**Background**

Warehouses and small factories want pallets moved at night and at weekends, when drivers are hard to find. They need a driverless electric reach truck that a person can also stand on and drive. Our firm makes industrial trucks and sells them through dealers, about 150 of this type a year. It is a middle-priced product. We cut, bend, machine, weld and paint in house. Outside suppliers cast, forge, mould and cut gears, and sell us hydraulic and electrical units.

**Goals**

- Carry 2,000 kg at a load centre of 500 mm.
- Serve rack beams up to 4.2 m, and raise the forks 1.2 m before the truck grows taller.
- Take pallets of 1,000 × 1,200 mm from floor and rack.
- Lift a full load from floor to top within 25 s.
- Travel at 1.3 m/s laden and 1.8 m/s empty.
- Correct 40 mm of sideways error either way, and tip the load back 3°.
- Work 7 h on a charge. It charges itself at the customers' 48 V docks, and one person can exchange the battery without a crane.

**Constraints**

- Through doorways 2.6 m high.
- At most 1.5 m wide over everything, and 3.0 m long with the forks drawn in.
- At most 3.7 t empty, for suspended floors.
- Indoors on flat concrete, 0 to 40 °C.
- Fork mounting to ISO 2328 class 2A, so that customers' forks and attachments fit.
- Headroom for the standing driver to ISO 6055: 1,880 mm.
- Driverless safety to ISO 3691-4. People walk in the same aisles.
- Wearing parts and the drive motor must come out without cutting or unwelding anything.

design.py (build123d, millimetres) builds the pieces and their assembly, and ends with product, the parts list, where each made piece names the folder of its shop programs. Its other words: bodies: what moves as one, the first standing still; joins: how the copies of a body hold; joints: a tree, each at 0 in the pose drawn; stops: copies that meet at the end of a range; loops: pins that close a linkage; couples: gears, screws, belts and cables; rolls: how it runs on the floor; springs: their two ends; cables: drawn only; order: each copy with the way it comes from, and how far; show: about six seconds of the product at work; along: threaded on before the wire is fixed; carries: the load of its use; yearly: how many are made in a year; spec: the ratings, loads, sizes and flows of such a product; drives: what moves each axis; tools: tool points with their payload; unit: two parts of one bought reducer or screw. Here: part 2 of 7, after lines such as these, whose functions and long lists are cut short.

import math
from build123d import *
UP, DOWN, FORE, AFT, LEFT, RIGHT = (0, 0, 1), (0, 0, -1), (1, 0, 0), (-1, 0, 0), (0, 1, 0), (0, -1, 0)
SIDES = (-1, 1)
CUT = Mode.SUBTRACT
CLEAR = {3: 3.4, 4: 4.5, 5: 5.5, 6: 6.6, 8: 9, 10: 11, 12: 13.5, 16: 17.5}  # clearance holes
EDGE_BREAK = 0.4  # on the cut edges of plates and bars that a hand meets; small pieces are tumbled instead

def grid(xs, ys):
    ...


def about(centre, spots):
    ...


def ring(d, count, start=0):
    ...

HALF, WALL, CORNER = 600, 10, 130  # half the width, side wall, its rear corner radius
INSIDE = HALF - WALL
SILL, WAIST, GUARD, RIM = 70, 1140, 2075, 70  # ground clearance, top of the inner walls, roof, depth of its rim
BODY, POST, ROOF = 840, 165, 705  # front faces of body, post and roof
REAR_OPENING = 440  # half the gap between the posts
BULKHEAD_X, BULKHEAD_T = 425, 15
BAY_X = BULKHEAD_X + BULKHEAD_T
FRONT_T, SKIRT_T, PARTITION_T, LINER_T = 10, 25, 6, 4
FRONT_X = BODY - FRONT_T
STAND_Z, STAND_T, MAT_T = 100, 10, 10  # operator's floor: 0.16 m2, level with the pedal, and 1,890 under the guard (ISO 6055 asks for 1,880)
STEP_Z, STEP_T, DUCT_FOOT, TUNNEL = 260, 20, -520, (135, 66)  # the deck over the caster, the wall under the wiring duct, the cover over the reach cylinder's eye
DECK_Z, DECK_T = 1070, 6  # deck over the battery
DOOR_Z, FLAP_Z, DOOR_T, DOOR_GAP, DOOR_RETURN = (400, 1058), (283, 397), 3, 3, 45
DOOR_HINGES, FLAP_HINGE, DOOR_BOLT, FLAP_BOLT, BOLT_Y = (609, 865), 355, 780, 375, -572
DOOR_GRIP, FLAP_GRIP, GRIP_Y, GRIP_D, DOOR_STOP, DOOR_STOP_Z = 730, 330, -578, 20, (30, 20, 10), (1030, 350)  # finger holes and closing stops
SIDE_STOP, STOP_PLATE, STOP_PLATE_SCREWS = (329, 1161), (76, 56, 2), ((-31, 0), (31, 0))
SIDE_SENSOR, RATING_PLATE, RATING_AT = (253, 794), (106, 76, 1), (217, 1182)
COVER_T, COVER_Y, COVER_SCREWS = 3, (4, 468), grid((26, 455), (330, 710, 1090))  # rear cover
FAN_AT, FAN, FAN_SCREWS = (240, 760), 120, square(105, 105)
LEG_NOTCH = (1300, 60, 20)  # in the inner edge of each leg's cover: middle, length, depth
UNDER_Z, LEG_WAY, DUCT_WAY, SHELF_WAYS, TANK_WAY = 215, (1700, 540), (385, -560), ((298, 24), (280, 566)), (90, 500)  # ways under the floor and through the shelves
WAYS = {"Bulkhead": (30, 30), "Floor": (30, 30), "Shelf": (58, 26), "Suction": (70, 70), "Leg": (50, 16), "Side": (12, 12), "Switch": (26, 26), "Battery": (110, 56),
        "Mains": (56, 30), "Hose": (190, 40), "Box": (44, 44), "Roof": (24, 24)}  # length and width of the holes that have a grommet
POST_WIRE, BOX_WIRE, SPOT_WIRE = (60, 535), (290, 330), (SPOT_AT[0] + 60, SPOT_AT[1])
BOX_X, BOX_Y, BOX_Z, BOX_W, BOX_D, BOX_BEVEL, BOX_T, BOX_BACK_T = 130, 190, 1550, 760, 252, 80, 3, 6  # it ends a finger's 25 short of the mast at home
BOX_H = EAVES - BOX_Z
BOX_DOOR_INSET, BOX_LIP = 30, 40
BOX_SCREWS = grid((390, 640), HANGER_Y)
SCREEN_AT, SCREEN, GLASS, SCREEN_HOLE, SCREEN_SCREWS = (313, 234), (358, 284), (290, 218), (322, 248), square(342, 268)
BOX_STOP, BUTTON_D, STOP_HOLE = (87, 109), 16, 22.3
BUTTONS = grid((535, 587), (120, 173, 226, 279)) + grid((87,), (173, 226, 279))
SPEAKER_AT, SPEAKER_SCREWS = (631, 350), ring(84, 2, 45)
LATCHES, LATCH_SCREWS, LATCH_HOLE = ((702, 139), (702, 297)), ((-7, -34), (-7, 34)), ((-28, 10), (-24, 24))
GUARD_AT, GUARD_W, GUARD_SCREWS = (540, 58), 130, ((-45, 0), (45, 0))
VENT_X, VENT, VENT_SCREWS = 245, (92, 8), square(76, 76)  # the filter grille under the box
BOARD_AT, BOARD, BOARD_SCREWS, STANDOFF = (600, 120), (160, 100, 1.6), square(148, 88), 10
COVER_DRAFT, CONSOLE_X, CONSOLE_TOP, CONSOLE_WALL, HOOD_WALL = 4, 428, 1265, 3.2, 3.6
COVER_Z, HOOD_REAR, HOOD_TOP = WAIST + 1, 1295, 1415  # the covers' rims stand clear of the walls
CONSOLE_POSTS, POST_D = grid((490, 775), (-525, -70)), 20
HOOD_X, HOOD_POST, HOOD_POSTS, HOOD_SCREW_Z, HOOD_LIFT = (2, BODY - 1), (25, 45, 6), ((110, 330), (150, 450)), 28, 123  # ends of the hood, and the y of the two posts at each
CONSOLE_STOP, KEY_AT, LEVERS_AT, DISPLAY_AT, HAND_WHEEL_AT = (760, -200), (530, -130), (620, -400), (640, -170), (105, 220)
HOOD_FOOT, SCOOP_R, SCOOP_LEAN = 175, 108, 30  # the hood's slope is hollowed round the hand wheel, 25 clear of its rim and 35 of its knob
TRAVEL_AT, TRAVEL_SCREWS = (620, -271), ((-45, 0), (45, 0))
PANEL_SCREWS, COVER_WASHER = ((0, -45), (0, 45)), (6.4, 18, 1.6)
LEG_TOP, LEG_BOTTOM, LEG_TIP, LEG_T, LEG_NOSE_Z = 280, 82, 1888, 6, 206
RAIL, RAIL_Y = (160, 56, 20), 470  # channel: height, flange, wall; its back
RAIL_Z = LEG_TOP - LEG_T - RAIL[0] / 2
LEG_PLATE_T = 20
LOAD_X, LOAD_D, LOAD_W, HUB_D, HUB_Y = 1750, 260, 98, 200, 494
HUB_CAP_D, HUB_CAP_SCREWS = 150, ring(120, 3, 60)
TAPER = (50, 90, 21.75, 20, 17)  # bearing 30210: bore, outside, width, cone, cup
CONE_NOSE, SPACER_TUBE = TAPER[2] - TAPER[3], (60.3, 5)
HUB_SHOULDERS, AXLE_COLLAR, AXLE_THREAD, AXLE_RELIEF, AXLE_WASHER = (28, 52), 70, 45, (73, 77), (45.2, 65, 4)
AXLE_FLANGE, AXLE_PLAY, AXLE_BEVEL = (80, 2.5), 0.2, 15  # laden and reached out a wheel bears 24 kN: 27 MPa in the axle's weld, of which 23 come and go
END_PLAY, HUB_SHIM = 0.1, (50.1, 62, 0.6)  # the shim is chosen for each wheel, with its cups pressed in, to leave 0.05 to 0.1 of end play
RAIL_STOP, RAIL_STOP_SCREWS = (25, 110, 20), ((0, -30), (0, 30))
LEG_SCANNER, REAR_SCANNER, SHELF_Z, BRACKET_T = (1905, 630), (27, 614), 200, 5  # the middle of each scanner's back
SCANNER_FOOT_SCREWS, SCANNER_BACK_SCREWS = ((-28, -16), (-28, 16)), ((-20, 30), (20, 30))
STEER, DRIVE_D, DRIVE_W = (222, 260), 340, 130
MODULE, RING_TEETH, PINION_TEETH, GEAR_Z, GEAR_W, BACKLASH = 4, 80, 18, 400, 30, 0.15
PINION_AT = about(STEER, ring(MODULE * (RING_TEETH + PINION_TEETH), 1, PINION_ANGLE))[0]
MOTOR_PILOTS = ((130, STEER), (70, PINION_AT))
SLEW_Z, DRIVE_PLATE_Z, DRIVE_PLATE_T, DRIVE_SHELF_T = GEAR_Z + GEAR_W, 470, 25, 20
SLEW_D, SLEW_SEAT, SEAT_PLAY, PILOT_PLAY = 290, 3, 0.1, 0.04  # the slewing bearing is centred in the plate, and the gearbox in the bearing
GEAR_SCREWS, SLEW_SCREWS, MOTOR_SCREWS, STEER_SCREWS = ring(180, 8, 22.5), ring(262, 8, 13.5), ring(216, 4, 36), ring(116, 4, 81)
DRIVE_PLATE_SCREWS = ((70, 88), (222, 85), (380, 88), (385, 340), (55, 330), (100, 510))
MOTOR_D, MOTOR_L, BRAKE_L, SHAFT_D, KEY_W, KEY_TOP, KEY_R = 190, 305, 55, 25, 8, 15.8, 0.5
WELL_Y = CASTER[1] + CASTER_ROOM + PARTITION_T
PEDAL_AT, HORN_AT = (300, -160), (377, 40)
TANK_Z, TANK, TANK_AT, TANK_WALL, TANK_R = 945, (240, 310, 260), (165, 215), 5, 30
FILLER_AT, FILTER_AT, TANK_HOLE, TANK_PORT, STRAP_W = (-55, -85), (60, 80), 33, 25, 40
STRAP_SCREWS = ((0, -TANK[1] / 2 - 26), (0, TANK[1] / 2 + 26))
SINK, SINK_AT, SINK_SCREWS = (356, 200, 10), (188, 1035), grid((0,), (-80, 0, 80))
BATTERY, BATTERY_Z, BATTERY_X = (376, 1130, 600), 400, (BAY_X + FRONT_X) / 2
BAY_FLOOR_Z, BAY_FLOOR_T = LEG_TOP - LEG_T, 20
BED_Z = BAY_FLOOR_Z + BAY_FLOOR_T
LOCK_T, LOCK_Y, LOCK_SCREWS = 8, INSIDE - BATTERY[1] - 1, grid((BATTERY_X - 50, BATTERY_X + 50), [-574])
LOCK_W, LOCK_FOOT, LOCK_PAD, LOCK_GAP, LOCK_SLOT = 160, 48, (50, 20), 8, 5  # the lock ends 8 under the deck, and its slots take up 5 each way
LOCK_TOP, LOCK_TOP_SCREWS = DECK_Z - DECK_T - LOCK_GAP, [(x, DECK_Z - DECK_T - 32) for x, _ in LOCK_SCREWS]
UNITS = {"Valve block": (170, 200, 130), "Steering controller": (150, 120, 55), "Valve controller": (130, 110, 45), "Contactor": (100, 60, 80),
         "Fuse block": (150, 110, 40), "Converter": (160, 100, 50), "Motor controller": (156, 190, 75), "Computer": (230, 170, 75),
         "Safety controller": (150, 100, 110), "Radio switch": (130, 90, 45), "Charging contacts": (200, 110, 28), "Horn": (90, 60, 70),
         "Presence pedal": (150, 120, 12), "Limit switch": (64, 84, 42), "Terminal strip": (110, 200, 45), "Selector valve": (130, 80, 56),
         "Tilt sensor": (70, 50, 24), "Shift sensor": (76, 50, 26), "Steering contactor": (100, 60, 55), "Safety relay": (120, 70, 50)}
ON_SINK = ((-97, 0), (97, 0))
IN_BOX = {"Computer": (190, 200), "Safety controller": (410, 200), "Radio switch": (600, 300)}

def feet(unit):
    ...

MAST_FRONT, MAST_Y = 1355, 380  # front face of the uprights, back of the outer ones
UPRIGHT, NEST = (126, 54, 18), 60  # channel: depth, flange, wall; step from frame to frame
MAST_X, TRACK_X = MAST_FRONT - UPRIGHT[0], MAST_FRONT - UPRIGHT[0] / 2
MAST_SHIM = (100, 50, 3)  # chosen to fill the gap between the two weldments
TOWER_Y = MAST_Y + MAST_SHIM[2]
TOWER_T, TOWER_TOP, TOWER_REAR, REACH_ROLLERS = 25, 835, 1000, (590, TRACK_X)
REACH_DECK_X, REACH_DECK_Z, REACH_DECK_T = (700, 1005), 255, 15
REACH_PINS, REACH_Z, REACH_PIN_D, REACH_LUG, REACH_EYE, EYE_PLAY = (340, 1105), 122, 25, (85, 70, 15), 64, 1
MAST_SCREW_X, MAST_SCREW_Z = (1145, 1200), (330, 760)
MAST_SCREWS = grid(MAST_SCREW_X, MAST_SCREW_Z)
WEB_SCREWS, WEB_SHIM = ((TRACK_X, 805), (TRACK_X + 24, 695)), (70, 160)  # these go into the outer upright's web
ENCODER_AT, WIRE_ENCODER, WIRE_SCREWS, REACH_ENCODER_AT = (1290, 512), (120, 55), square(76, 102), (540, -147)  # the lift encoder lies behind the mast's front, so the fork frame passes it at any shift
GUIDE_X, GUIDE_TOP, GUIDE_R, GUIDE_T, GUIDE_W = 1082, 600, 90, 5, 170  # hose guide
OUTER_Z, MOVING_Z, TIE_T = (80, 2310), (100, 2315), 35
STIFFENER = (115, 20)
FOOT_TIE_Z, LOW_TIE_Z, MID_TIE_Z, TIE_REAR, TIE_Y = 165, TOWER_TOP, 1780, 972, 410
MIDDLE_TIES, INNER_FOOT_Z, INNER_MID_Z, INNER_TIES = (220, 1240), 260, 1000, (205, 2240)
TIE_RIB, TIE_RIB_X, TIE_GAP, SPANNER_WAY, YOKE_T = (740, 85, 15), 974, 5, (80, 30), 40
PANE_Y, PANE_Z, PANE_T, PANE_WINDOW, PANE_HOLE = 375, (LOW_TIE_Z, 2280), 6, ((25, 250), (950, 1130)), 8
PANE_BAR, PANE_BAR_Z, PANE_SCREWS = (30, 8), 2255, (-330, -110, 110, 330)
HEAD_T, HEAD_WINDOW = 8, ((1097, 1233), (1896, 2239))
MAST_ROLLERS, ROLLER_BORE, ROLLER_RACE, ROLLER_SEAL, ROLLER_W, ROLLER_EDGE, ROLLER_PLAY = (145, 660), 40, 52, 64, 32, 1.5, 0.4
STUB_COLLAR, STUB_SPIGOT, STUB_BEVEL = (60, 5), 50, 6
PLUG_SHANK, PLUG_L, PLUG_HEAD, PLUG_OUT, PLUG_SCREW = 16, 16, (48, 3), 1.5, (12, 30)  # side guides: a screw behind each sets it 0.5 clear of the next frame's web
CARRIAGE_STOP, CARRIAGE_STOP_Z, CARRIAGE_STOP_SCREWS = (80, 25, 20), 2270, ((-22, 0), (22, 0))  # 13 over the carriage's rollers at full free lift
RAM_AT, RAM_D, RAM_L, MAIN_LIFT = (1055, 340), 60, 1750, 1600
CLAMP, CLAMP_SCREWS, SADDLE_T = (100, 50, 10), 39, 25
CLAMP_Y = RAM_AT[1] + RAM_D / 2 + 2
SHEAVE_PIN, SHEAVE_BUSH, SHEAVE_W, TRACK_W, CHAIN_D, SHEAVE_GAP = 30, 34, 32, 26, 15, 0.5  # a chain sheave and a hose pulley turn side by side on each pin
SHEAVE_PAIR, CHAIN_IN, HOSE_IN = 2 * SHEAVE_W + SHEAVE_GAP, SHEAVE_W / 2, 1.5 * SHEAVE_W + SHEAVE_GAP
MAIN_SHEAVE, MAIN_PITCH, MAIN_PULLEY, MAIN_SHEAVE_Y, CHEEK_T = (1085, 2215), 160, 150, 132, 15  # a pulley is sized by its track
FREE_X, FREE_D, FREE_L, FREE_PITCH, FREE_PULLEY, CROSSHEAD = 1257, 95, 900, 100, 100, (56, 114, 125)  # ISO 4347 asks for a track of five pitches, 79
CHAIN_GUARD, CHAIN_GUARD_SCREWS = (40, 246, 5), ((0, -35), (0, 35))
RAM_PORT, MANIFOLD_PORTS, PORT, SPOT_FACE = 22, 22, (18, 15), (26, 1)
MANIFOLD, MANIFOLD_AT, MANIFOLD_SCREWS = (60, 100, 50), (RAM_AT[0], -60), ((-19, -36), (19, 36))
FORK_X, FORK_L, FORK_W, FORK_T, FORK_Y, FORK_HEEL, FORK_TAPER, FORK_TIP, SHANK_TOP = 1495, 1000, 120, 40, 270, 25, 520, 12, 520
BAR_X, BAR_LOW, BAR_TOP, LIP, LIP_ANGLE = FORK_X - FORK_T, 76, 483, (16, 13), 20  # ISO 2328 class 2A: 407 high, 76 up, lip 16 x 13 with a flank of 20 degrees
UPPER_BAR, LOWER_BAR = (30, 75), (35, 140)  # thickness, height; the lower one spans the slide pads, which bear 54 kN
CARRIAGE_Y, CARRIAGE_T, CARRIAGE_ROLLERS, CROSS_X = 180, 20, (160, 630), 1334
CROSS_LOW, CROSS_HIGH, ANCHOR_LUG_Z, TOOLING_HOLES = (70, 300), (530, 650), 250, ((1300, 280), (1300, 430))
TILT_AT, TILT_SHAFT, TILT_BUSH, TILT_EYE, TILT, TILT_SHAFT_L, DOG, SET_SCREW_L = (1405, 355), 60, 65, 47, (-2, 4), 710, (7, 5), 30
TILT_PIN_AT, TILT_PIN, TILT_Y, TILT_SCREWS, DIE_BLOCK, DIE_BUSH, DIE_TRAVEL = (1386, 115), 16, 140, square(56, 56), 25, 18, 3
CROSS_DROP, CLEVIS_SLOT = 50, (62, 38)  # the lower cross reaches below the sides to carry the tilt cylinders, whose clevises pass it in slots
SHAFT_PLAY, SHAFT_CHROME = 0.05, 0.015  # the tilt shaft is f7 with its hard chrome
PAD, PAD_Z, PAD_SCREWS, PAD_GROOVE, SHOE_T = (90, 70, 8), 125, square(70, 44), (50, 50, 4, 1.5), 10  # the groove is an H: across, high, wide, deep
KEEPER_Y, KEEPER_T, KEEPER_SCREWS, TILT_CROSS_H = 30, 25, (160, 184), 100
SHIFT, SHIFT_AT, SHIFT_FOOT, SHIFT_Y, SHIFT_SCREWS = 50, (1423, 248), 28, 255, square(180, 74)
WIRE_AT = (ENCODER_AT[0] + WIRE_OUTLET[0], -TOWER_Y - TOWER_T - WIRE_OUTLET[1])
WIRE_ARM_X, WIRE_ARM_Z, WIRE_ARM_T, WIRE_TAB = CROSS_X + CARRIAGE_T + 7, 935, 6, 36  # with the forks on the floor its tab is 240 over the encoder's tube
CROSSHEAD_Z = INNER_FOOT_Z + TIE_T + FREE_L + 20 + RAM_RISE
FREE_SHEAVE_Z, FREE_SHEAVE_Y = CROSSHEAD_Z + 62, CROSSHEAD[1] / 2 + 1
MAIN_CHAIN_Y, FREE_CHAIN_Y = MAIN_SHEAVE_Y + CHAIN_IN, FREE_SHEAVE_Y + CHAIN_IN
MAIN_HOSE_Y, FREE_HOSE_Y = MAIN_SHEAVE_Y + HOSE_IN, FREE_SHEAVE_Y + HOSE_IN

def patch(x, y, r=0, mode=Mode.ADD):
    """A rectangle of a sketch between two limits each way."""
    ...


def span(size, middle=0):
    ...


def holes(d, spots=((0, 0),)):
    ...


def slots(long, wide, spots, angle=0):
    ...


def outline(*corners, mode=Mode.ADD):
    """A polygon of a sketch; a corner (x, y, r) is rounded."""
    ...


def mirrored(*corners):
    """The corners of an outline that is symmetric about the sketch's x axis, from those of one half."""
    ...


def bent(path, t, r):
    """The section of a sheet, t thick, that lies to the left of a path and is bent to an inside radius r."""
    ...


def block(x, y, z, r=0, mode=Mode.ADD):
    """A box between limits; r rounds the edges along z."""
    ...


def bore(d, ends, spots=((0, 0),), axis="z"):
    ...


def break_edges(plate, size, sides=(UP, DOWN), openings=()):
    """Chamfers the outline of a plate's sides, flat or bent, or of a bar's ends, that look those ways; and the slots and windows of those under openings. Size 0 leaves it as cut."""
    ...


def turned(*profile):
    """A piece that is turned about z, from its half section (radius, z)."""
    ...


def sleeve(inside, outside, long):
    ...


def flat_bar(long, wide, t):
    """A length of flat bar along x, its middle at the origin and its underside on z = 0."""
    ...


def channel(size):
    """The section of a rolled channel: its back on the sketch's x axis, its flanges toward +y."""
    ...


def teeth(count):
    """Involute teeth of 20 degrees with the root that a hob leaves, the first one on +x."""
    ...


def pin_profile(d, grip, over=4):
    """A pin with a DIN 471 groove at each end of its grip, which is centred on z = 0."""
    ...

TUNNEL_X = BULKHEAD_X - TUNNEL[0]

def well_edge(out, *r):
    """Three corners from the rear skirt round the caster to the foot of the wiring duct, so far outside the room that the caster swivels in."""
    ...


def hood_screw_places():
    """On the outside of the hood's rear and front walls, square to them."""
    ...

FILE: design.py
def make_right_leg_cover(edge=EDGE_BREAK):
    """y = 0 is its outer face."""
    with BuildPart() as cover:
        with BuildSketch(Plane.YZ.offset(BODY)):
            bent([(HALF - RAIL_Y + RAIL[1], LEG_TOP), (0, LEG_TOP), (0, LEG_BOTTOM)], LEG_T, 8)
        extrude(amount=LEG_TIP - BODY)
        with BuildSketch(Plane.XZ):  # wheel arch
            with Locations((LOAD_X, LOAD_D / 2)):
                Circle(LOAD_D / 2 + 3)
            patch((LOAD_X, LEG_TIP), (LEG_BOTTOM, LEG_NOSE_Z))
        extrude(amount=-LEG_T, mode=CUT)
        with BuildSketch(Plane.XY.offset(LEG_TOP)):
            with Locations((LEG_WAY[0], HALF - LEG_WAY[1])):
                SlotOverall(*WAYS["Leg"])
            patch(span(LEG_NOTCH[1], LEG_NOTCH[0]), span(2 * LEG_NOTCH[2], HALF - RAIL_Y + RAIL[1]), 8)
        extrude(amount=-LEG_T, mode=CUT)
        break_edges(cover, edge, [RIGHT])
    return cover.part


def make_left_leg_cover(edge=EDGE_BREAK):
    return mirror(make_right_leg_cover(edge), Plane.XZ)


LEG_BOX = HALF - LEG_T - RAIL_Y - LEG_PLATE_T
SOLE_L = 750


def make_leg_sole():
    return flat_bar(SOLE_L, LEG_BOX, LEG_T)


def make_leg_nose():
    with BuildPart() as plate:
        with BuildSketch():
            outline(*[(x, y) for x, y in ((-LEG_BOX / 2, 0), (LEG_BOX / 2, 0))], *[(x, BAY_FLOOR_Z - LEG_NOSE_Z, 8) for x in (LEG_BOX / 2, -LEG_BOX / 2)])
        extrude(amount=LEG_T)
    return plate.part


CONES = (HUB_SHOULDERS[0] - TAPER[2], HUB_SHOULDERS[1] + TAPER[2] + END_PLAY)


def make_stub_axle():
    """z = 0 is the hub's inner face. The spigot is welded from behind the leg plate, in its bevel, and ground flush before the rail goes on; no weld lies near the seal."""
    r, back, root, (a, b) = TAPER[0] / 2, RAIL_Y - HUB_Y, AXLE_THREAD / 2 - 1.5, AXLE_RELIEF
    collar, (flange, t), seat = AXLE_COLLAR / 2, AXLE_FLANGE, back + LEG_PLATE_T
    return turned((0, back), (collar - AXLE_BEVEL, back), (collar, back + AXLE_BEVEL), (collar, seat), (flange / 2, seat), (flange / 2, seat + t), (collar, seat + t), (collar, CONES[0] - 1), (collar - 1, CONES[0]),
                  (r, CONES[0]), (r, a - 1), (r - 1, a), (root, a), (root, b), (AXLE_THREAD / 2, b), (AXLE_THREAD / 2, 92.5), (root, 94), (0, 94))


def make_bearing_spacer():  # the nut clamps both cones on it and on the shim that sets the wheel's end play
    d, wall = SPACER_TUBE
    return sleeve(d - 2 * wall, d, HUB_SHOULDERS[1] - HUB_SHOULDERS[0] + 2 * CONE_NOSE + END_PLAY - HUB_SHIM[2])


def make_reach_lug():
    long, high, t = REACH_LUG
    with BuildPart() as lug:
        with BuildSketch():
            outline(*mirrored((long, high / 2), (-high / 2, high / 2, high / 2)))
            holes(REACH_PIN_D)
        extrude(amount=t)
    return lug.part


# ======== Doors, covers and brackets

def battery_door(z, bolt, grip, edge):
    """Its front edge is turned in, and the spring bolt enters there; the origin is on the hinge edge."""
    wide = FRONT_X - 4 - BAY_X - DOOR_GAP
    with BuildPart() as door:
        with BuildSketch(Plane.XY.offset(z[0])):
            bent([(0, 0), (wide, 0), (wide, DOOR_RETURN)], DOOR_T, 3)
        extrude(amount=z[1] - z[0])
        if z[0] < BED_Z:
            block((wide - 12, wide), (0, DOOR_RETURN), (z[0], BED_Z + 3), mode=CUT)
        bore(7.5, (wide - DOOR_T, wide), [(HALF + BOLT_Y, bolt)], "x")
        bore(GRIP_D, (wide - DOOR_T, wide), [(HALF + GRIP_Y, grip)], "x")
        break_edges(door, edge, (LEFT, RIGHT))
    return door.part


def make_battery_door(edge=EDGE_BREAK):
    return battery_door(DOOR_Z, DOOR_BOLT, DOOR_GRIP, edge)


def make_roller_flap(edge=EDGE_BREAK):
    return battery_door(FLAP_Z, FLAP_BOLT, FLAP_GRIP, edge)


def make_battery_lock():  # stands on the floor and laps the pad under the deck, so the opening's height doesn't matter; it holds the battery at 4 g
    high = LOCK_TOP - BED_Z
    with BuildPart() as lock:
        with BuildSketch(Plane.YZ):
            bent([(-LOCK_FOOT, 0), (0, 0), (0, high)], LOCK_T, 16)
        extrude(amount=LOCK_W / 2, both=True)
        with BuildSketch(Plane.XZ):
            with Locations((0, high / 2 + 20)):
                SlotOverall(380, 90, rotation=90)
            with Locations(*about((-BATTERY_X, -BED_Z), LOCK_TOP_SCREWS)):
                SlotCenterToCenter(2 * LOCK_SLOT, CLEAR[10], rotation=90)
        extrude(amount=LOCK_T, mode=CUT)
        bore(CLEAR[10], (0, LOCK_T), [(x - BATTERY_X, y - LOCK_Y) for x, y in LOCK_SCREWS])
    return lock.part


def make_lock_pad():  # hangs under the deck, where it is tacked with a lock as its jig
    high, t = LOCK_PAD
    with BuildPart() as pad:
        block(span(LOCK_W), (-high, 0), (0, t))
        bore(10, (0, t), about((-BATTERY_X, DECK_T - DECK_Z), LOCK_TOP_SCREWS))
    return pad.part


def make_rear_cover(edge=EDGE_BREAK):
    with BuildPart() as cover:
        with BuildSketch():
            patch(COVER_Y, (STEP_Z + 3, WAIST), 8)
            holes(CLEAR[6], COVER_SCREWS)
            holes(CLEAR[4], about(FAN_AT, FAN_SCREWS))
            slots(84, 8, about(FAN_AT, grid((0,), range(-48, 49, 16))))
            slots(130, 8, grid((160, 320), range(540, 621, 20)))
        extrude(amount=COVER_T)
        break_edges(cover, edge, openings=[DOWN])
    return cover.part


def make_floor_mat():
    with BuildPart() as mat:
        with BuildSketch():
            left, right, front, tunnel = -PARTITION_T - 4, WELL_Y + 4, BULKHEAD_X - 4, -PARTITION_T - TUNNEL[1] - 4
            outline((SKIRT_T, left, 5), (SKIRT_T, right, 5), *well_edge(PARTITION_T + 4, 10), (front, DUCT_FOOT + PARTITION_T + 4, 5), (front, tunnel, 5), (TUNNEL_X - 4, tunnel, 5), (TUNNEL_X - 4, left, 5))
            patch(span(UNITS["Presence pedal"][0] + 6, PEDAL_AT[0]), span(UNITS["Presence pedal"][1] + 6, PEDAL_AT[1]), 5, CUT)
        extrude(amount=MAT_T)
    return mat.part


def make_stop_plate():
    with BuildPart() as plate:
        with BuildSketch():
            RectangleRounded(*STOP_PLATE[:2], 14)
            holes(STOP_HOLE)
            holes(CLEAR[4], STOP_PLATE_SCREWS)
        extrude(amount=STOP_PLATE[2])
    return plate.part


def make_rating_plate():
    with BuildPart() as plate:
        with BuildSketch():
            RectangleRounded(*RATING_PLATE[:2], 3)
        extrude(amount=RATING_PLATE[2])
    return plate.part


def make_scanner_bracket():
    """The scanner's back lies on x = 0."""
    with BuildPart() as bracket:
        with BuildSketch(Plane.XZ):
            bent([(-42, 0), (0, 0), (0, 100)], BRACKET_T, 7)
        extrude(amount=28, both=True)
        bore(CLEAR[6], (0, BRACKET_T), SCANNER_FOOT_SCREWS)
        bore(CLEAR[4], (-BRACKET_T, 0), SCANNER_BACK_SCREWS, "x")
        block((-BRACKET_T, 0), span(22), (24, 70), mode=CUT)
    return bracket.part


def make_rail_stop():
    with BuildPart() as stop:
        with BuildSketch():
            Rectangle(*RAIL_STOP[:2])
            holes(CLEAR[10], RAIL_STOP_SCREWS)
        extrude(amount=RAIL_STOP[2])
    return stop.part


def make_heat_sink_plate():
    with BuildPart() as plate:
        with BuildSketch():
            RectangleRounded(*SINK[:2], 5)
            holes(CLEAR[8], SINK_SCREWS)
            for at in ON_SINK:
                holes(6, about(at, feet("Motor controller")))
        extrude(amount=SINK[2])
    return plate.part


def console_form(inset=0):
    """The console's outer body or, inset by its wall, the room under it; z = 0 is the rim."""
    with BuildPart() as form:
        with BuildSketch():
            patch((CONSOLE_X + inset, BODY - 1 - inset), (-INSIDE + 1 + inset, -PARTITION_T - 1 - inset), 40 - inset)
        extrude(amount=CONSOLE_TOP - COVER_Z - inset, taper=COVER_DRAFT)
        fillet(form.edges().group_by(Axis.Z)[-1], 16 - inset)
    return form.part


def make_console():
    top = CONSOLE_TOP - COVER_Z
    with BuildPart() as console:
        add(console_form())
        add(console_form(CONSOLE_WALL), mode=CUT)
        bore(CLEAR[6], (0, top), CONSOLE_POSTS)
        bore(STOP_HOLE, (0, top), [CONSOLE_STOP, KEY_AT])
        bore(16, (0, top), [LEVERS_AT, DISPLAY_AT, TRAVEL_AT])
        bore(CLEAR[4], (0, top), about(LEVERS_AT, PANEL_SCREWS) + about(DISPLAY_AT, PANEL_SCREWS) + about(TRAVEL_AT, TRAVEL_SCREWS))
    return console.part


def hood_form(inset=0):
    """Low over the drive compartment, where the hand wheel is, then a long crown that falls to the front."""
    rear, top = HOOD_REAR - COVER_Z, HOOD_TOP - COVER_Z
    with BuildPart() as form:
        with BuildSketch():
            outline((HOOD_X[0], -4, 70), (HOOD_X[1], -4, 70), (HOOD_X[1], INSIDE - 1, 70), (POST + 12, INSIDE - 1, 70), (HOOD_X[0], REAR_OPENING - 22, 70))
            if inset:
                offset(amount=-inset)
        extrude(amount=top + 10, taper=COVER_DRAFT)
        with BuildSketch(Plane.XZ.offset(20)):
            outline((-60, -40), (BODY + 60, -40), (BODY + 60, 105), (650, top, 260), (262, top, 150), (HOOD_FOOT, rear), (-60, rear))
            if inset:
                offset(amount=-inset, kind=Kind.INTERSECTION)
        extrude(amount=-HALF - 40, mode=Mode.INTERSECT)
        foot = SCOOP_R + inset * math.tan(math.radians(45 - SCOOP_LEAN / 2))
        with Locations((*HAND_WHEEL_AT, rear - inset)):
            Cone(foot, foot + top * math.tan(math.radians(SCOOP_LEAN)), top, rotation=(0, 0, 180), align=(Align.CENTER, Align.CENTER, Align.MIN), mode=CUT)
        fillet([e for e in form.edges(Select.LAST) if e.center().Z > rear + 1], 30 - inset)
        fillet([e for e in form.edges() if abs(e.center().Z - rear + inset) < 0.01 and e.center().X > HOOD_FOOT - 1], 20 + inset)
        crown = [f for f in form.faces() if f.normal_at().Z > 0.3]
        fillet([e for f in crown for e in f.edges() if sum(e.is_same(o) for g in crown for o in g.edges()) == 1], 30 - inset)
    return form.part


def make_hood():
    top = HOOD_TOP - COVER_Z
    with BuildPart() as hood:
        add(hood_form())
        add(hood_form(HOOD_WALL), mode=CUT)
        with Locations(*[Pos(0, 0, -COVER_Z) * place for place in hood_screw_places()]):
            Cylinder(CLEAR[6] / 2, 4 * HOOD_WALL, mode=CUT)
        bore(16, (0, top), [HAND_WHEEL_AT])
        bore(CLEAR[4], (0, top), about(HAND_WHEEL_AT, PANEL_SCREWS))
    return hood.part


def tank_form(inset=0):
    with BuildPart() as form:
        block(span(TANK[0] - 2 * inset), span(TANK[1] - 2 * inset), (inset, TANK[2] - inset))
        fillet(form.edges(), TANK_R - inset)
    return form.part


def make_oil_tank():  # filled with 15 litres of HVLP 22, of which the cylinders take 11
    with BuildPart() as tank:
        add(tank_form())
        add(tank_form(TANK_WALL), mode=CUT)
        bore(TANK_HOLE, (TANK[2] / 2, TANK[2]), [FILLER_AT, FILTER_AT])
    return tank.part


def make_tank_strap():
    y, top = TANK[1] / 2 + 2, TANK[2] + 2
    with BuildPart() as strap:
        with BuildSketch(Plane.YZ):
            bent([(y + 36, 2), (y, 2), (y, top - 18), (y - 18, top), (18 - y, top), (-y, top - 18), (-y, 2), (-y - 36, 2)], 2, 2)
        extrude(amount=STRAP_W / 2, both=True)
        bore(CLEAR[6], (0, 2), STRAP_SCREWS)
    return strap.part


# ======== Control box; its plates are sketched as seen by the operator

def box_outline(inset=0, r=2 * BOX_T, mode=Mode.ADD):
    left, right, top, cut = inset, BOX_W - inset, BOX_H - inset, BOX_BEVEL - 0.586 * inset
    low = [(left, inset, r), (right, inset, r)] if inset > BOX_T else [(left, inset), (right, inset)]
    outline(*low, (right, top - cut, r), (right - cut, top, r), (left + cut, top, r), (left, top - cut, r), mode=mode)


BOX_INSIDE = BOX_D - BOX_T - BOX_BACK_T


def make_box_band():
    with BuildPart() as band:
        with BuildSketch():
            bent([(BOX_W, 0), (BOX_W, BOX_H - BOX_BEVEL), (BOX_W - BOX_BEVEL, BOX_H), (BOX_BEVEL, BOX_H), (0, BOX_H - BOX_BEVEL), (0, 0)], BOX_T, BOX_T)
        extrude(amount=BOX_INSIDE)
        back = BOX_Y + BOX_T + BOX_INSIDE
        bore(CLEAR[8], (BOX_H - BOX_T, BOX_H), [(x - BOX_X, back - y) for x, y in BOX_SCREWS], "y")
        bore(WAYS["Box"][0], (BOX_H - BOX_T, BOX_H), [(BOX_WIRE[0] - BOX_X, back - BOX_WIRE[1])], "y")
    return band.part


def make_box_floor(edge=EDGE_BREAK):
    with BuildPart() as plate:
        with BuildSketch():
            Rectangle(BOX_W - 2 * BOX_T, BOX_INSIDE)
            slots(90, 6, grid((-80, 80, 240), range(-15, 76, 15)))
            vent = (VENT_X - BOX_X - BOX_W / 2, 0)
            holes(VENT[0] - 16, [vent])
            holes(4, about(vent, VENT_SCREWS))
        extrude(amount=BOX_T)
        break_edges(plate, edge, [DOWN], openings=[DOWN])
    return plate.part


def make_box_back(edge=EDGE_BREAK):
    with BuildPart() as plate:
        with BuildSketch():
            box_outline()
            for unit, at in IN_BOX.items():
                holes(6, about(at, feet(unit)))
            holes(3, about(BOARD_AT, BOARD_SCREWS))
            slots(120, 6, grid((190, 410), (370, 385, 400)))
        extrude(amount=BOX_BACK_T)
        break_edges(plate, edge, [DOWN], openings=[DOWN])
    return plate.part


def make_box_frame(edge=EDGE_BREAK):
    with BuildPart() as plate:
        with BuildSketch():
            box_outline()
            box_outline(BOX_LIP, 8, CUT)
        extrude(amount=BOX_T)
        break_edges(plate, edge, [UP], openings=[UP])
    return plate.part


def make_box_door(edge=EDGE_BREAK):
    with BuildPart() as door:
        with BuildSketch():
            box_outline(BOX_DOOR_INSET, 8)
            patch(span(SCREEN_HOLE[0], SCREEN_AT[0]), span(SCREEN_HOLE[1], SCREEN_AT[1]), 2, CUT)
            holes(CLEAR[4], about(SCREEN_AT, SCREEN_SCREWS) + about(SPEAKER_AT, SPEAKER_SCREWS))
            holes(STOP_HOLE, [BOX_STOP])
            holes(BUTTON_D + 0.3, BUTTONS)
            holes(5, about(SPEAKER_AT, [(0, 0)] + ring(20, 6) + ring(40, 12) + ring(60, 18)))
            holes(3, about(GUARD_AT, GUARD_SCREWS))
            for x, y in LATCHES:
                patch([x + u for u in LATCH_HOLE[0]], [y + v for v in LATCH_HOLE[1]], 2, CUT)
                holes(3, about((x, y), LATCH_SCREWS))
        extrude(amount=DOOR_T)
        break_edges(door, edge)
    return door.part


def make_key_guard():
    with BuildPart() as guard:
        with BuildSketch(Plane.YZ):
            bent([(-14, 0), (32, 0), (32, 30)], 2, 2)
        extrude(amount=GUARD_W / 2, both=True)
        bore(CLEAR[3], (0, 2), GUARD_SCREWS)
    return guard.part


def make_interface_board():
    with BuildPart() as board:
        with BuildSketch():
            Rectangle(*BOARD[:2])
            holes(3.2, BOARD_SCREWS)
        extrude(amount=BOARD[2])
    return board.part


# ======== Load wheels and steering

def make_load_hub():
    r, seat, (a, b) = HUB_D / 2, (TAPER[1] - 0.05) / 2, HUB_SHOULDERS  # the cups' seats are P7
    with BuildPart() as hub:
        add(turned((seat + 1, 0), (r - 1, 0), (r, 1), (r, LOAD_W - 1), (r - 1, LOAD_W), (seat + 1, LOAD_W), (seat, LOAD_W - 1), (seat, b), (seat - 4, b), (seat - 4, a), (seat, a), (seat, 1)))
        bore(6, (LOAD_W - 14, LOAD_W), HUB_CAP_SCREWS)
    return hub.part


def make_hub_cap():
    with BuildPart() as cap:
        with BuildSketch():
            Circle(HUB_CAP_D / 2)
            holes(CLEAR[6], HUB_CAP_SCREWS)
        extrude(amount=3)
    return cap.part


def make_drive_plate():
    with BuildPart() as plate:
        with BuildSketch():
            outline((SKIRT_T + 4, 62, 20), (BULKHEAD_X - 4, 62, 20), (BULKHEAD_X - 4, 380, 30), (240, 548, 40), (SKIRT_T + 4, 548, 90))
            for d, at in MOTOR_PILOTS:
                holes(d, [at])
            holes(12, DRIVE_PLATE_SCREWS)
            holes(CLEAR[10], about(STEER, SLEW_SCREWS))
            holes(10, about(STEER, MOTOR_SCREWS))
            holes(8, about(PINION_AT, STEER_SCREWS))
        extrude(amount=DRIVE_PLATE_T)
        bore(SLEW_D + SEAT_PLAY, (0, SLEW_SEAT), [STEER])
    return plate.part


RING_BORE = 140


def make_ring_gear():
    with BuildPart() as gear:
        with BuildSketch():
            teeth(RING_TEETH)
            holes(RING_BORE)
            holes(CLEAR[10], GEAR_SCREWS)
        extrude(amount=GEAR_W)
    return gear.part


def make_steering_pinion():
    with BuildPart() as gear:
        with BuildSketch():
            teeth(PINION_TEETH)
            holes(SHAFT_D)
            patch((0, KEY_TOP), span(KEY_W), KEY_R, CUT)  # DIN 6885 keyway
        extrude(amount=GEAR_W + 4)
    return gear.part


# ======== Reach carriage

def make_reach_side(edge=EDGE_BREAK):
    with BuildPart() as plate:
        with BuildSketch():
            top, rear = REACH_DECK_Z + REACH_DECK_T, REACH_ROLLERS[0] - 70
            outline((rear, 125, 30), (900, 125, 60), (1000, OUTER_Z[0], 60), (MAST_FRONT, OUTER_Z[0], 15), (MAST_FRONT, TOWER_TOP), (TOWER_REAR, TOWER_TOP),
                    (TOWER_REAR, 700, 40), (1050, 610, 60), (1010, top, 30), (rear, top, 30))
            holes(STUB_SPIGOT, [(x, RAIL_Z) for x in REACH_ROLLERS])
            holes(CLEAR[16], MAST_SCREWS)
            holes(CLEAR[12], WEB_SCREWS)
            holes(6, about(ENCODER_AT, WIRE_SCREWS))
        extrude(amount=TOWER_T)
        break_edges(plate, edge)
    return plate.part


def make_reach_deck():
    return flat_bar(REACH_DECK_X[1] - REACH_DECK_X[0], 2 * TOWER_Y, REACH_DECK_T)


def make_reach_beam():
    return flat_bar(2 * TOWER_Y, FOOT_TIE_Z - OUTER_Z[0], 30)


def make_mast_shim():
    with BuildPart() as shim:
        with BuildSketch():
            RectangleRounded(*MAST_SHIM[:2], 4)
            holes(CLEAR[16], [(x - sum(MAST_SCREW_X) / 2, 0) for x in MAST_SCREW_X])
        extrude(amount=MAST_SHIM[2])
    return shim.part


def make_web_shim():
    with BuildPart() as shim:
        with BuildSketch():
            patch(*[span(size, sum(along) / 2) for size, along in zip(WEB_SHIM, zip(*WEB_SCREWS))], 4)
            holes(CLEAR[12], WEB_SCREWS)
        extrude(amount=MAST_SHIM[2])
    return shim.part


def make_hose_guide():
    with BuildPart() as guide:
        with BuildSketch(Plane.XZ):
            bent([(0, FOOT_TIE_Z + TIE_T), (0, GUIDE_TOP), (-GUIDE_R - 25, GUIDE_TOP)], GUIDE_T, GUIDE_R)
        extrude(amount=GUIDE_W / 2, both=True)
        with BuildSketch(Plane.YZ):  # room for the manifold and its hose
            patch((-GUIDE_W, -10), (0, GUIDE_TOP - GUIDE_R - 30), 15)
        extrude(amount=-GUIDE_T, mode=CUT)
    return guide.part


REACH_GRIP = REACH_EYE + 2 * (EYE_PLAY + REACH_LUG[2]) + 1


def make_reach_pin():
    return turned(*pin_profile(REACH_PIN_D, REACH_GRIP))


def make_roller_stub():
    """z = 0 is the face that its collar lies on. The spigot passes through the web, and is welded behind it in its bevel, 6 deep, and ground flush."""
    (d, high), r, spigot, end, back = STUB_COLLAR, ROLLER_BORE / 2 + 0.005, STUB_SPIGOT / 2 - 0.05, STUB_COLLAR[1] + ROLLER_W, 0.2 - UPRIGHT[2]
    with BuildPart() as stub:
        add(turned((0, back), (spigot - STUB_BEVEL, back), (spigot, back + STUB_BEVEL), (spigot, 0), (d / 2, 0), (d / 2, high - 2), (r + 4, high), (r, high), (r, end - 1), (r - 1, end), (0, end)))
        bore(PLUG_SHANK, (end - PLUG_L - 3, end))
        bore(PLUG_SCREW[0], (back, end))
    return stub.part


def make_wear_plug():
    (d, t), r = PLUG_HEAD, PLUG_SHANK / 2 + 0.02
    return turned((0, -PLUG_L), (r - 1, -PLUG_L), (r, 1 - PLUG_L), (r, 0), (d / 2, 0), (d / 2, t - 1), (d / 2 - 1, t), (0, t))


# ======== Mast

def make_outer_upright(edge=EDGE_BREAK):
    with BuildPart() as upright:
        with BuildSketch():
            channel(UPRIGHT)
        extrude(amount=OUTER_Z[1] - OUTER_Z[0])
        bore(10, (0, UPRIGHT[2]), [(0, RAIL_Z - OUTER_Z[0])], "y")  # a key reaches the reach roller's side guide here
        bore(12, (0, UPRIGHT[2]), sorted({(s * (x - TRACK_X), z - OUTER_Z[0]) for x, z in WEB_SCREWS for s in SIDES}), "y")  # for either hand
        break_edges(upright, edge)
    return upright.part


def make_moving_upright(edge=EDGE_BREAK):
    with BuildPart() as upright:
        with BuildSketch():
            channel(UPRIGHT)
        extrude(amount=MOVING_Z[1] - MOVING_Z[0])
        bore(STUB_SPIGOT, (0, UPRIGHT[2]), [(0, z - MOVING_Z[0]) for z in MAST_ROLLERS], "y")
        bore(10, (0, UPRIGHT[2]), about((0, CARRIAGE_STOP_Z - MOVING_Z[0]), CARRIAGE_STOP_SCREWS), "y")
        break_edges(upright, edge)
    return upright.part


def make_carriage_stop():  # keeps the fork carriage in the inner frame; the top tie does that for the inner frame
    with BuildPart() as stop:
        block(span(CARRIAGE_STOP[0]), span(CARRIAGE_STOP[1]), (0, CARRIAGE_STOP[2]))
        bore(CLEAR[10], (0, CARRIAGE_STOP[2]), CARRIAGE_STOP_SCREWS)
    return stop.part


def make_stiffener():
    with BuildPart() as bar:
        block((-STIFFENER[0], 0), (FOOT_TIE_Z, OUTER_Z[1]), (0, STIFFENER[1]))
        bore(16, (0, STIFFENER[1]), [(x - MAST_X, z) for x, z in MAST_SCREWS])
    return bar.part

STIFFENER_X, STIFFENER_Y = MAST_X - STIFFENER[0], MAST_Y - STIFFENER[1]
MAIN_STRANDS, FREE_STRANDS = span(MAIN_PITCH, MAIN_SHEAVE[0]), span(FREE_PITCH, FREE_X)
HOSE_WAY_X = MAIN_SHEAVE[0] - MAIN_PULLEY / 2 - 7


def make_foot_tie(edge=EDGE_BREAK):
    with BuildPart() as tie:
        with BuildSketch():
            free = MAST_Y - UPRIGHT[1]  # between the outer uprights its edge stands clear of the moving ones
            outline(*mirrored((MAST_X - TIE_GAP, free), (MAST_X, free), (MAST_X, STIFFENER_Y), (STIFFENER_X, STIFFENER_Y), (STIFFENER_X, MAST_Y - 2), (1012, MAST_Y - 2, 20)))
            holes(CLEAR[12], [(RAM_AT[0], s * RAM_AT[1]) for s in SIDES])
            holes(8, about(MANIFOLD_AT, MANIFOLD_SCREWS))
        extrude(amount=TIE_T)
        break_edges(tie, edge)
    return tie.part


def outer_tie(anchors, edge):
    """A U that wraps round the outer uprights and leaves the cylinders free; its back is wider where it anchors the chains, and 28 clear of the middle frame's ties."""
    with BuildPart() as tie:
        with BuildSketch():
            outline(*mirrored((1080, 255, 10) if anchors else (1055, 280, 10), (1015, 300, 10), (1015, CLAMP_Y, 10), (STIFFENER_X - 3, CLAMP_Y), (STIFFENER_X - 3, MAST_Y), (MAST_FRONT, MAST_Y), (MAST_FRONT, TIE_Y, 8), (TIE_REAR, TIE_Y, 30)))
            holes(25, [(HOSE_WAY_X, s * MAIN_HOSE_Y) for s in SIDES])
            if anchors:
                holes(CLEAR[16], [(MAIN_STRANDS[0], s * MAIN_CHAIN_Y) for s in SIDES])
        extrude(amount=TIE_T)
        bore(6, (TIE_REAR, TIE_REAR + 14), grid(PANE_SCREWS[1:-1] if anchors else PANE_SCREWS, [TIE_T / 2]), "x")
        break_edges(tie, edge)
    return tie.part


def make_low_tie(edge=EDGE_BREAK):
    return outer_tie(False, edge)


def make_mid_tie(edge=EDGE_BREAK):
    return outer_tie(True, edge)


def make_tie_rib():  # stands on the mid tie, which the two main chains pull up with 12 kN each; it is arched over a spanner at each anchor's nut
    (long, high, t), (wide, rise) = TIE_RIB, SPANNER_WAY
    with BuildPart() as rib:
        with BuildSketch():
            patch(span(long), (0, high))
            for s in SIDES:
                patch(span(wide, s * MAIN_CHAIN_Y), span(2 * rise), 10, CUT)
        extrude(amount=t)
    return rib.part


PANE_SPOTS = grid(PANE_SCREWS, (LOW_TIE_Z + TIE_T / 2, PANE_BAR_Z)) + grid(PANE_SCREWS[1:-1], [MID_TIE_Z + TIE_T / 2])  # no screw head faces the control box


def make_mast_screen():  # its holes leave it room to grow
    with BuildPart() as pane:
        with BuildSketch():
            patch(span(2 * PANE_Y), PANE_Z, 20)
            patch(*PANE_WINDOW, 30, CUT)
            holes(PANE_HOLE, PANE_SPOTS)
        extrude(amount=PANE_T)
    return pane.part


def make_screen_bar():  # holds the top of the mast screen between the head plates
    with BuildPart() as bar:
        block(span(2 * MAST_Y), span(PANE_BAR[0]), (0, PANE_BAR[1]))
        bore(6, (0, PANE_BAR[1]), grid(PANE_SCREWS, [0]))
    return bar.part


def make_head_plate(edge=EDGE_BREAK):
    foot, top = MID_TIE_Z + TIE_T, OUTER_Z[1]
    with BuildPart() as plate:
        with BuildSketch():
            outline((985, foot), (MAST_FRONT - 5, foot), (MAST_FRONT - 5, top), (962, top), (972, 2140), (982, 2130))
            patch(*HEAD_WINDOW, 8, CUT)
        extrude(amount=HEAD_T)
        break_edges(plate, edge, openings=(UP, DOWN))
    return plate.part


def make_clamp_plate():
    with BuildPart() as plate:
        block(span(CLAMP[0]), span(CLAMP[1]), (0, CLAMP[2]))
        bore(CLEAR[8], (0, CLAMP[2]), [(s * CLAMP_SCREWS, 0) for s in SIDES])
        bore(10, (0, CLAMP[2]))
    return plate.part


def make_saddle():
    """Round the cylinder at the origin, its two feet toward +y."""
    r, foot = RAM_D / 2 + 0.1, CLAMP_Y - RAM_AT[1]
    with BuildPart() as saddle:
        with BuildSketch():
            outline((-48, foot), (-48, -42, 40), (48, -42, 40), (48, foot), (r, foot), (r, -r, r), (-r, -r, r), (-r, foot))
        extrude(amount=SADDLE_T)
        bore(8, (foot - 20, foot), [(s * CLAMP_SCREWS, SADDLE_T / 2) for s in SIDES], "y")
    return saddle.part


MIDDLE_Y, INNER_Y = MAST_Y - NEST, MAST_Y - 2 * NEST


def make_middle_tie():
    with BuildPart() as tie:
        with BuildSketch():
            inner = MIDDLE_Y - UPRIGHT[1]
            outline(*mirrored((1140, inner, 20), (MAST_X, inner), (MAST_X, MIDDLE_Y), (1108, MIDDLE_Y, 40)))
        extrude(amount=TIE_T)
    return tie.part


def make_top_tie(edge=EDGE_BREAK):
    with BuildPart() as tie:
        with BuildSketch():
            outline(*mirrored((1176, INNER_Y + 8, 20), (MAST_FRONT - 5, INNER_Y + 8), (MAST_FRONT - 5, TIE_Y, 8), (960, TIE_Y, 30)))
            holes(CLEAR[12], [(RAM_AT[0], s * RAM_AT[1]) for s in SIDES])
        extrude(amount=TIE_T)
        break_edges(tie, edge)
    return tie.part


def make_sheave_cheek():
    with BuildPart() as cheek:
        with BuildSketch():
            rise = MOVING_Z[1] - MAIN_SHEAVE[1]
            outline((-60, rise), (-30, -36, 30), (30, -36, 30), (60, rise))
            holes(SHEAVE_PIN)
        extrude(amount=CHEEK_T)
    return cheek.part


def sheave(track, rim, hole):
    """A wheel with one flat track between flanges."""
    r, (a, b), track, rim = hole / 2, span(TRACK_W, SHEAVE_W / 2), track / 2, rim / 2
    return turned((r + 0.5, 0), (rim - 1, 0), (rim, 1), (rim, a), (track, a), (track, b), (rim, b), (rim, SHEAVE_W - 1), (rim - 1, SHEAVE_W), (r + 0.5, SHEAVE_W), (r, SHEAVE_W - 0.5), (r, 0.5))


def make_main_sheave():
    return sheave(MAIN_PITCH - CHAIN_D, MAIN_PITCH + 16, SHEAVE_BUSH)


def make_free_sheave():
    return sheave(FREE_PITCH - CHAIN_D, FREE_PITCH + 16, SHEAVE_BUSH)


def make_main_pulley():
    return sheave(MAIN_PULLEY, MAIN_PULLEY + 26, SHEAVE_PIN + 0.2)


def make_free_pulley():
    return sheave(FREE_PULLEY, FREE_PULLEY + 20, SHEAVE_PIN + 0.2)


MAIN_GRIP, FREE_GRIP = SHEAVE_PAIR + 2 + 2 * CHEEK_T + 1, 2 * (FREE_SHEAVE_Y + SHEAVE_PAIR) + 0.8


def make_sheave_pin():
    return turned(*pin_profile(SHEAVE_PIN, MAIN_GRIP))


def make_crosshead_axle():
    return turned(*pin_profile(SHEAVE_PIN, FREE_GRIP))


def make_inner_foot():
    with BuildPart() as plate:
        with BuildSketch():
            outline(*mirrored((FREE_X + 48, 48, 30), (MAST_X, 48, 8), (MAST_X, INNER_Y), (1195, INNER_Y), (1145, 180, 20)))
            holes(CLEAR[16], [(MAIN_STRANDS[1], s * MAIN_CHAIN_Y) for s in SIDES])
            holes(CLEAR[12], [(FREE_X, 0)])
        extrude(amount=TIE_T)
    return plate.part


def make_inner_yoke(edge=EDGE_BREAK):
    with BuildPart() as plate:
        with BuildSketch():
            outline(*mirrored((FREE_X + 65, 65, 64), (1240, 65, 4), (1240, 90, 8), (1222, 90, 4), (1222, 205, 4), (MAST_X, 205), (MAST_X, INNER_Y), (1182, INNER_Y, 10)))
            holes(CLEAR[16], [(FREE_STRANDS[0], s * FREE_CHAIN_Y) for s in SIDES])
            holes(FREE_D + 2, [(FREE_X, 0)])
        extrude(amount=YOKE_T)
        break_edges(plate, edge)
    return plate.part


INNER_TIE = (INNER_FOOT_Z - INNER_TIES[0], 20)


def make_inner_tie():
    return flat_bar(2 * INNER_Y, *INNER_TIE)


def make_crosshead():
    with BuildPart() as head:
        block(span(CROSSHEAD[0]), span(CROSSHEAD[1]), (0, CROSSHEAD[2]))
        bore(SHEAVE_PIN, span(CROSSHEAD[1]), [(0, FREE_SHEAVE_Z - CROSSHEAD_Z)], "y")
        bore(20, (0, 32))
        bore(8, (CROSSHEAD[2] - 22, CROSSHEAD[2]), CHAIN_GUARD_SCREWS)
    return head.part


def make_chain_guard():  # keeps slack chains and hoses in their tracks, as the top tie does over the main sheaves
    with BuildPart() as bar:
        block(span(CHAIN_GUARD[0]), span(CHAIN_GUARD[1]), (0, CHAIN_GUARD[2]))
        bore(CLEAR[8], (0, CHAIN_GUARD[2]), CHAIN_GUARD_SCREWS)
    return bar.part


def make_manifold():
    """The lift hose enters from above; one gallery feeds the two main cylinders at its ends and the free lift hose above."""
    with BuildPart() as manifold:
        block(span(MANIFOLD[0]), span(MANIFOLD[1]), (0, MANIFOLD[2]))
        bore(CLEAR[8], (0, MANIFOLD[2]), MANIFOLD_SCREWS)
        bore(12, span(MANIFOLD[1]), [(0, RAM_PORT)], "y")
        bore(10, (RAM_PORT, MANIFOLD[2]), [(0, s * MANIFOLD_PORTS) for s in SIDES])
        for s in SIDES:  # ISO 9974 ports, M18 x 1.5, each with the spot face that its seal lies on
            for d, deep in (PORT, SPOT_FACE):
                bore(d, (s * MANIFOLD[1] / 2, s * (MANIFOLD[1] / 2 - deep)), [(0, RAM_PORT)], "y")
                bore(d, (MANIFOLD[2] - deep, MANIFOLD[2]), [(0, s * MANIFOLD_PORTS)])
    return manifold.part


# ======== Fork carriage, tilt frame, side shift frame and backrest

def make_carriage_side():
    (x, z), front = TILT_AT, CROSS_X + CARRIAGE_T
    with BuildPart() as plate:
        with BuildSketch():
            outline((MAST_X + 15, CROSS_LOW[0], 20), (front, CROSS_LOW[0]), (front, 270, 10), (x + TILT_EYE, z - 30, 35), (x + TILT_EYE, z + TILT_EYE, TILT_EYE), (WIRE_ARM_X, z + TILT_EYE + 8, 10),
                    (WIRE_ARM_X, 706, 10), (MAST_X + 15, 706, 20))
            holes(STUB_SPIGOT, [(TRACK_X, h) for h in CARRIAGE_ROLLERS])
            holes(TILT_BUSH, [TILT_AT])
            holes(CLEAR[6], TOOLING_HOLES)
        extrude(amount=CARRIAGE_T)
    return plate.part


def make_lower_cross(edge=EDGE_BREAK):
    with BuildPart() as plate:
        with BuildSketch():
            low, high = CROSS_LOW[0] - CROSS_DROP, CROSS_LOW[1]
            outline((-CARRIAGE_Y, low, 20), (CARRIAGE_Y, low, 20), (CARRIAGE_Y, high), (-CARRIAGE_Y, high))
            for s in SIDES:
                slots(*CLEVIS_SLOT, [(s * TILT_Y, TILT_PIN_AT[1])])
                holes(CLEAR[8], about((s * TILT_Y, TILT_PIN_AT[1]), TILT_SCREWS))
        extrude(amount=CARRIAGE_T)
        break_edges(plate, edge)
    return plate.part


def make_upper_cross():
    with BuildPart() as bar:
        block(span(2 * CARRIAGE_Y), span(CROSS_HIGH[1] - CROSS_HIGH[0]), (0, CARRIAGE_T))
        bore(6, (0, CARRIAGE_T), feet("Selector valve"))
    return bar.part


def make_anchor_lug():  # its anchor stands 27 from the lower cross, which leaves room for a socket beside the weld
    with BuildPart() as lug:
        with BuildSketch():
            outline(*mirrored((CROSS_X - FREE_STRANDS[1], 19), (-19, 19, 18)))
            holes(CLEAR[16])
        extrude(amount=25)
    return lug.part


def make_wire_arm(edge=EDGE_BREAK):
    """Rises from the front edge of the right carriage side; its tab reaches back beside the mast to the draw wire."""
    front, top, (outer, inner), foot = WIRE_ARM_X + WIRE_ARM_T, WIRE_ARM_Z + WIRE_ARM_T, span(WIRE_TAB, WIRE_AT[1]), (636, 696)
    with BuildPart() as arm:
        with BuildSketch(Plane.XZ):
            bent([(front, foot[0]), (front, top), (WIRE_AT[0] - 12, top)], WIRE_ARM_T, WIRE_ARM_T)
        extrude(amount=HALF)
        with BuildSketch(Plane.YZ):
            outline((-CARRIAGE_Y, foot[0]), (-CARRIAGE_Y - CARRIAGE_T - 10, foot[0], 10), (outer, top - 70, 20), (outer, top + 1), (inner, top + 1), (inner, top - 45, 20), (-CARRIAGE_Y, foot[1]))
        extrude(amount=FORK_X, mode=Mode.INTERSECT)
        bore(4, (WIRE_ARM_Z, top), [WIRE_AT])
        break_edges(arm, edge, (FORE, AFT))
    return arm.part


PAD_X = BAR_X - LOWER_BAR[0] - 0.1 - PAD[2]
SHOE_X = PAD_X - SHOE_T


def make_tilt_arm():
    x, z = TILT_AT
    with BuildPart() as arm:
        with BuildSketch():
            outline((1366, 78, 8), (SHOE_X, 78), (SHOE_X, 275, 30), (x + TILT_EYE, z - 30, 35), (x + TILT_EYE, z + TILT_EYE, TILT_EYE - 10),
                    (x - TILT_EYE, z + TILT_EYE, TILT_EYE - 10), (x - TILT_EYE, z - 25, 40), (1366, 280, 40))
            holes(TILT_SHAFT, [TILT_AT])
            patch((TILT_PIN_AT[0] - DIE_BLOCK / 2 - 0.2, SHOE_X + 2), span(DIE_BLOCK + 2 * DIE_TRAVEL, TILT_PIN_AT[1]), 1, CUT)  # the shoe closes this window
        extrude(amount=CARRIAGE_T)
        bore(10, (z, z + TILT_EYE), [(x, CARRIAGE_T / 2)], "y")
    return arm.part


def make_die_block():  # rides on the tilt pin, and rises and falls a millimetre in the arm's window
    with BuildPart() as die:
        block((-DIE_BLOCK / 2, SHOE_X - 0.2 - TILT_PIN_AT[0]), span(DIE_BLOCK), span(CARRIAGE_T))
        bore(DIE_BUSH, span(CARRIAGE_T))
    return die.part


def make_tilt_cross():
    with BuildPart() as plate:
        block(span(2 * TILT_Y - CARRIAGE_T), span(TILT_CROSS_H), (0, CARRIAGE_T))
        bore(10, (0, CARRIAGE_T), SHIFT_SCREWS)
    return plate.part


def make_pad_shoe():
    with BuildPart() as shoe:
        block(span(PAD[0]), span(PAD[1]), (0, SHOE_T))
        bore(CLEAR[6], (0, SHOE_T), PAD_SCREWS)
    return shoe.part


def make_slide_pad():
    across, high, wide, deep = PAD_GROOVE
    with BuildPart() as pad:
        block(span(PAD[0]), span(PAD[1]), (0, PAD[2]))
        with BuildSketch(Plane.XY.offset(PAD[2])):
            Rectangle(across, wide)
            with Locations((-across / 2, 0), (across / 2, 0)):
                SlotCenterToCenter(high, wide, rotation=90)
        extrude(amount=-deep, mode=CUT)
        bore(6, (0, PAD[2]), PAD_SCREWS)
    return pad.part


def make_keeper():  # hooks behind the tilt cross, and holds the fork frame when the tips are pushed up
    front, lip, top = BAR_X - LOWER_BAR[0], SHIFT_AT[0] - SHIFT_FOOT - CARRIAGE_T - 0.5, SHIFT_AT[1] - TILT_CROSS_H / 2 - 2
    with BuildPart() as hook:
        with BuildSketch():
            outline((front, 146), (front, top), (lip, top, 1.5), (lip, top + 16), (lip - 12, top + 16, 3), (lip - 12, 175, 10), (1388, 146, 10))
        extrude(amount=KEEPER_T)
        bore(12, (front - 26, front), [(z, KEEPER_T / 2) for z in KEEPER_SCREWS], "x")
    return hook.part


def make_tilt_shaft():
    r, end = (TILT_SHAFT - SHAFT_PLAY) / 2 - SHAFT_CHROME, TILT_SHAFT_L / 2
    with BuildPart() as shaft:
        add(turned((0, -end), (r - 1, -end), (r, 1 - end), (r, end - 1), (r - 1, end), (0, end)))
        bore(DOG[0] + 0.8, (TILT_SHAFT / 2 - DOG[1] + 1, r + 1), [(0, s * TILT_Y) for s in SIDES], "y")  # seats for the set screws
    return shaft.part


def make_tilt_spacer():  # sawn to suit the two weldments, for 0.4 of play
    return sleeve(TILT_SHAFT + 1, TILT_SHAFT + 15, CARRIAGE_Y - TILT_Y - CARRIAGE_T / 2 - 0.4)


CLEVIS_W = 42
TILT_GRIP = CLEVIS_W + 0.4


def make_tilt_pin():
    return turned(*pin_profile(TILT_PIN, TILT_GRIP, 3))
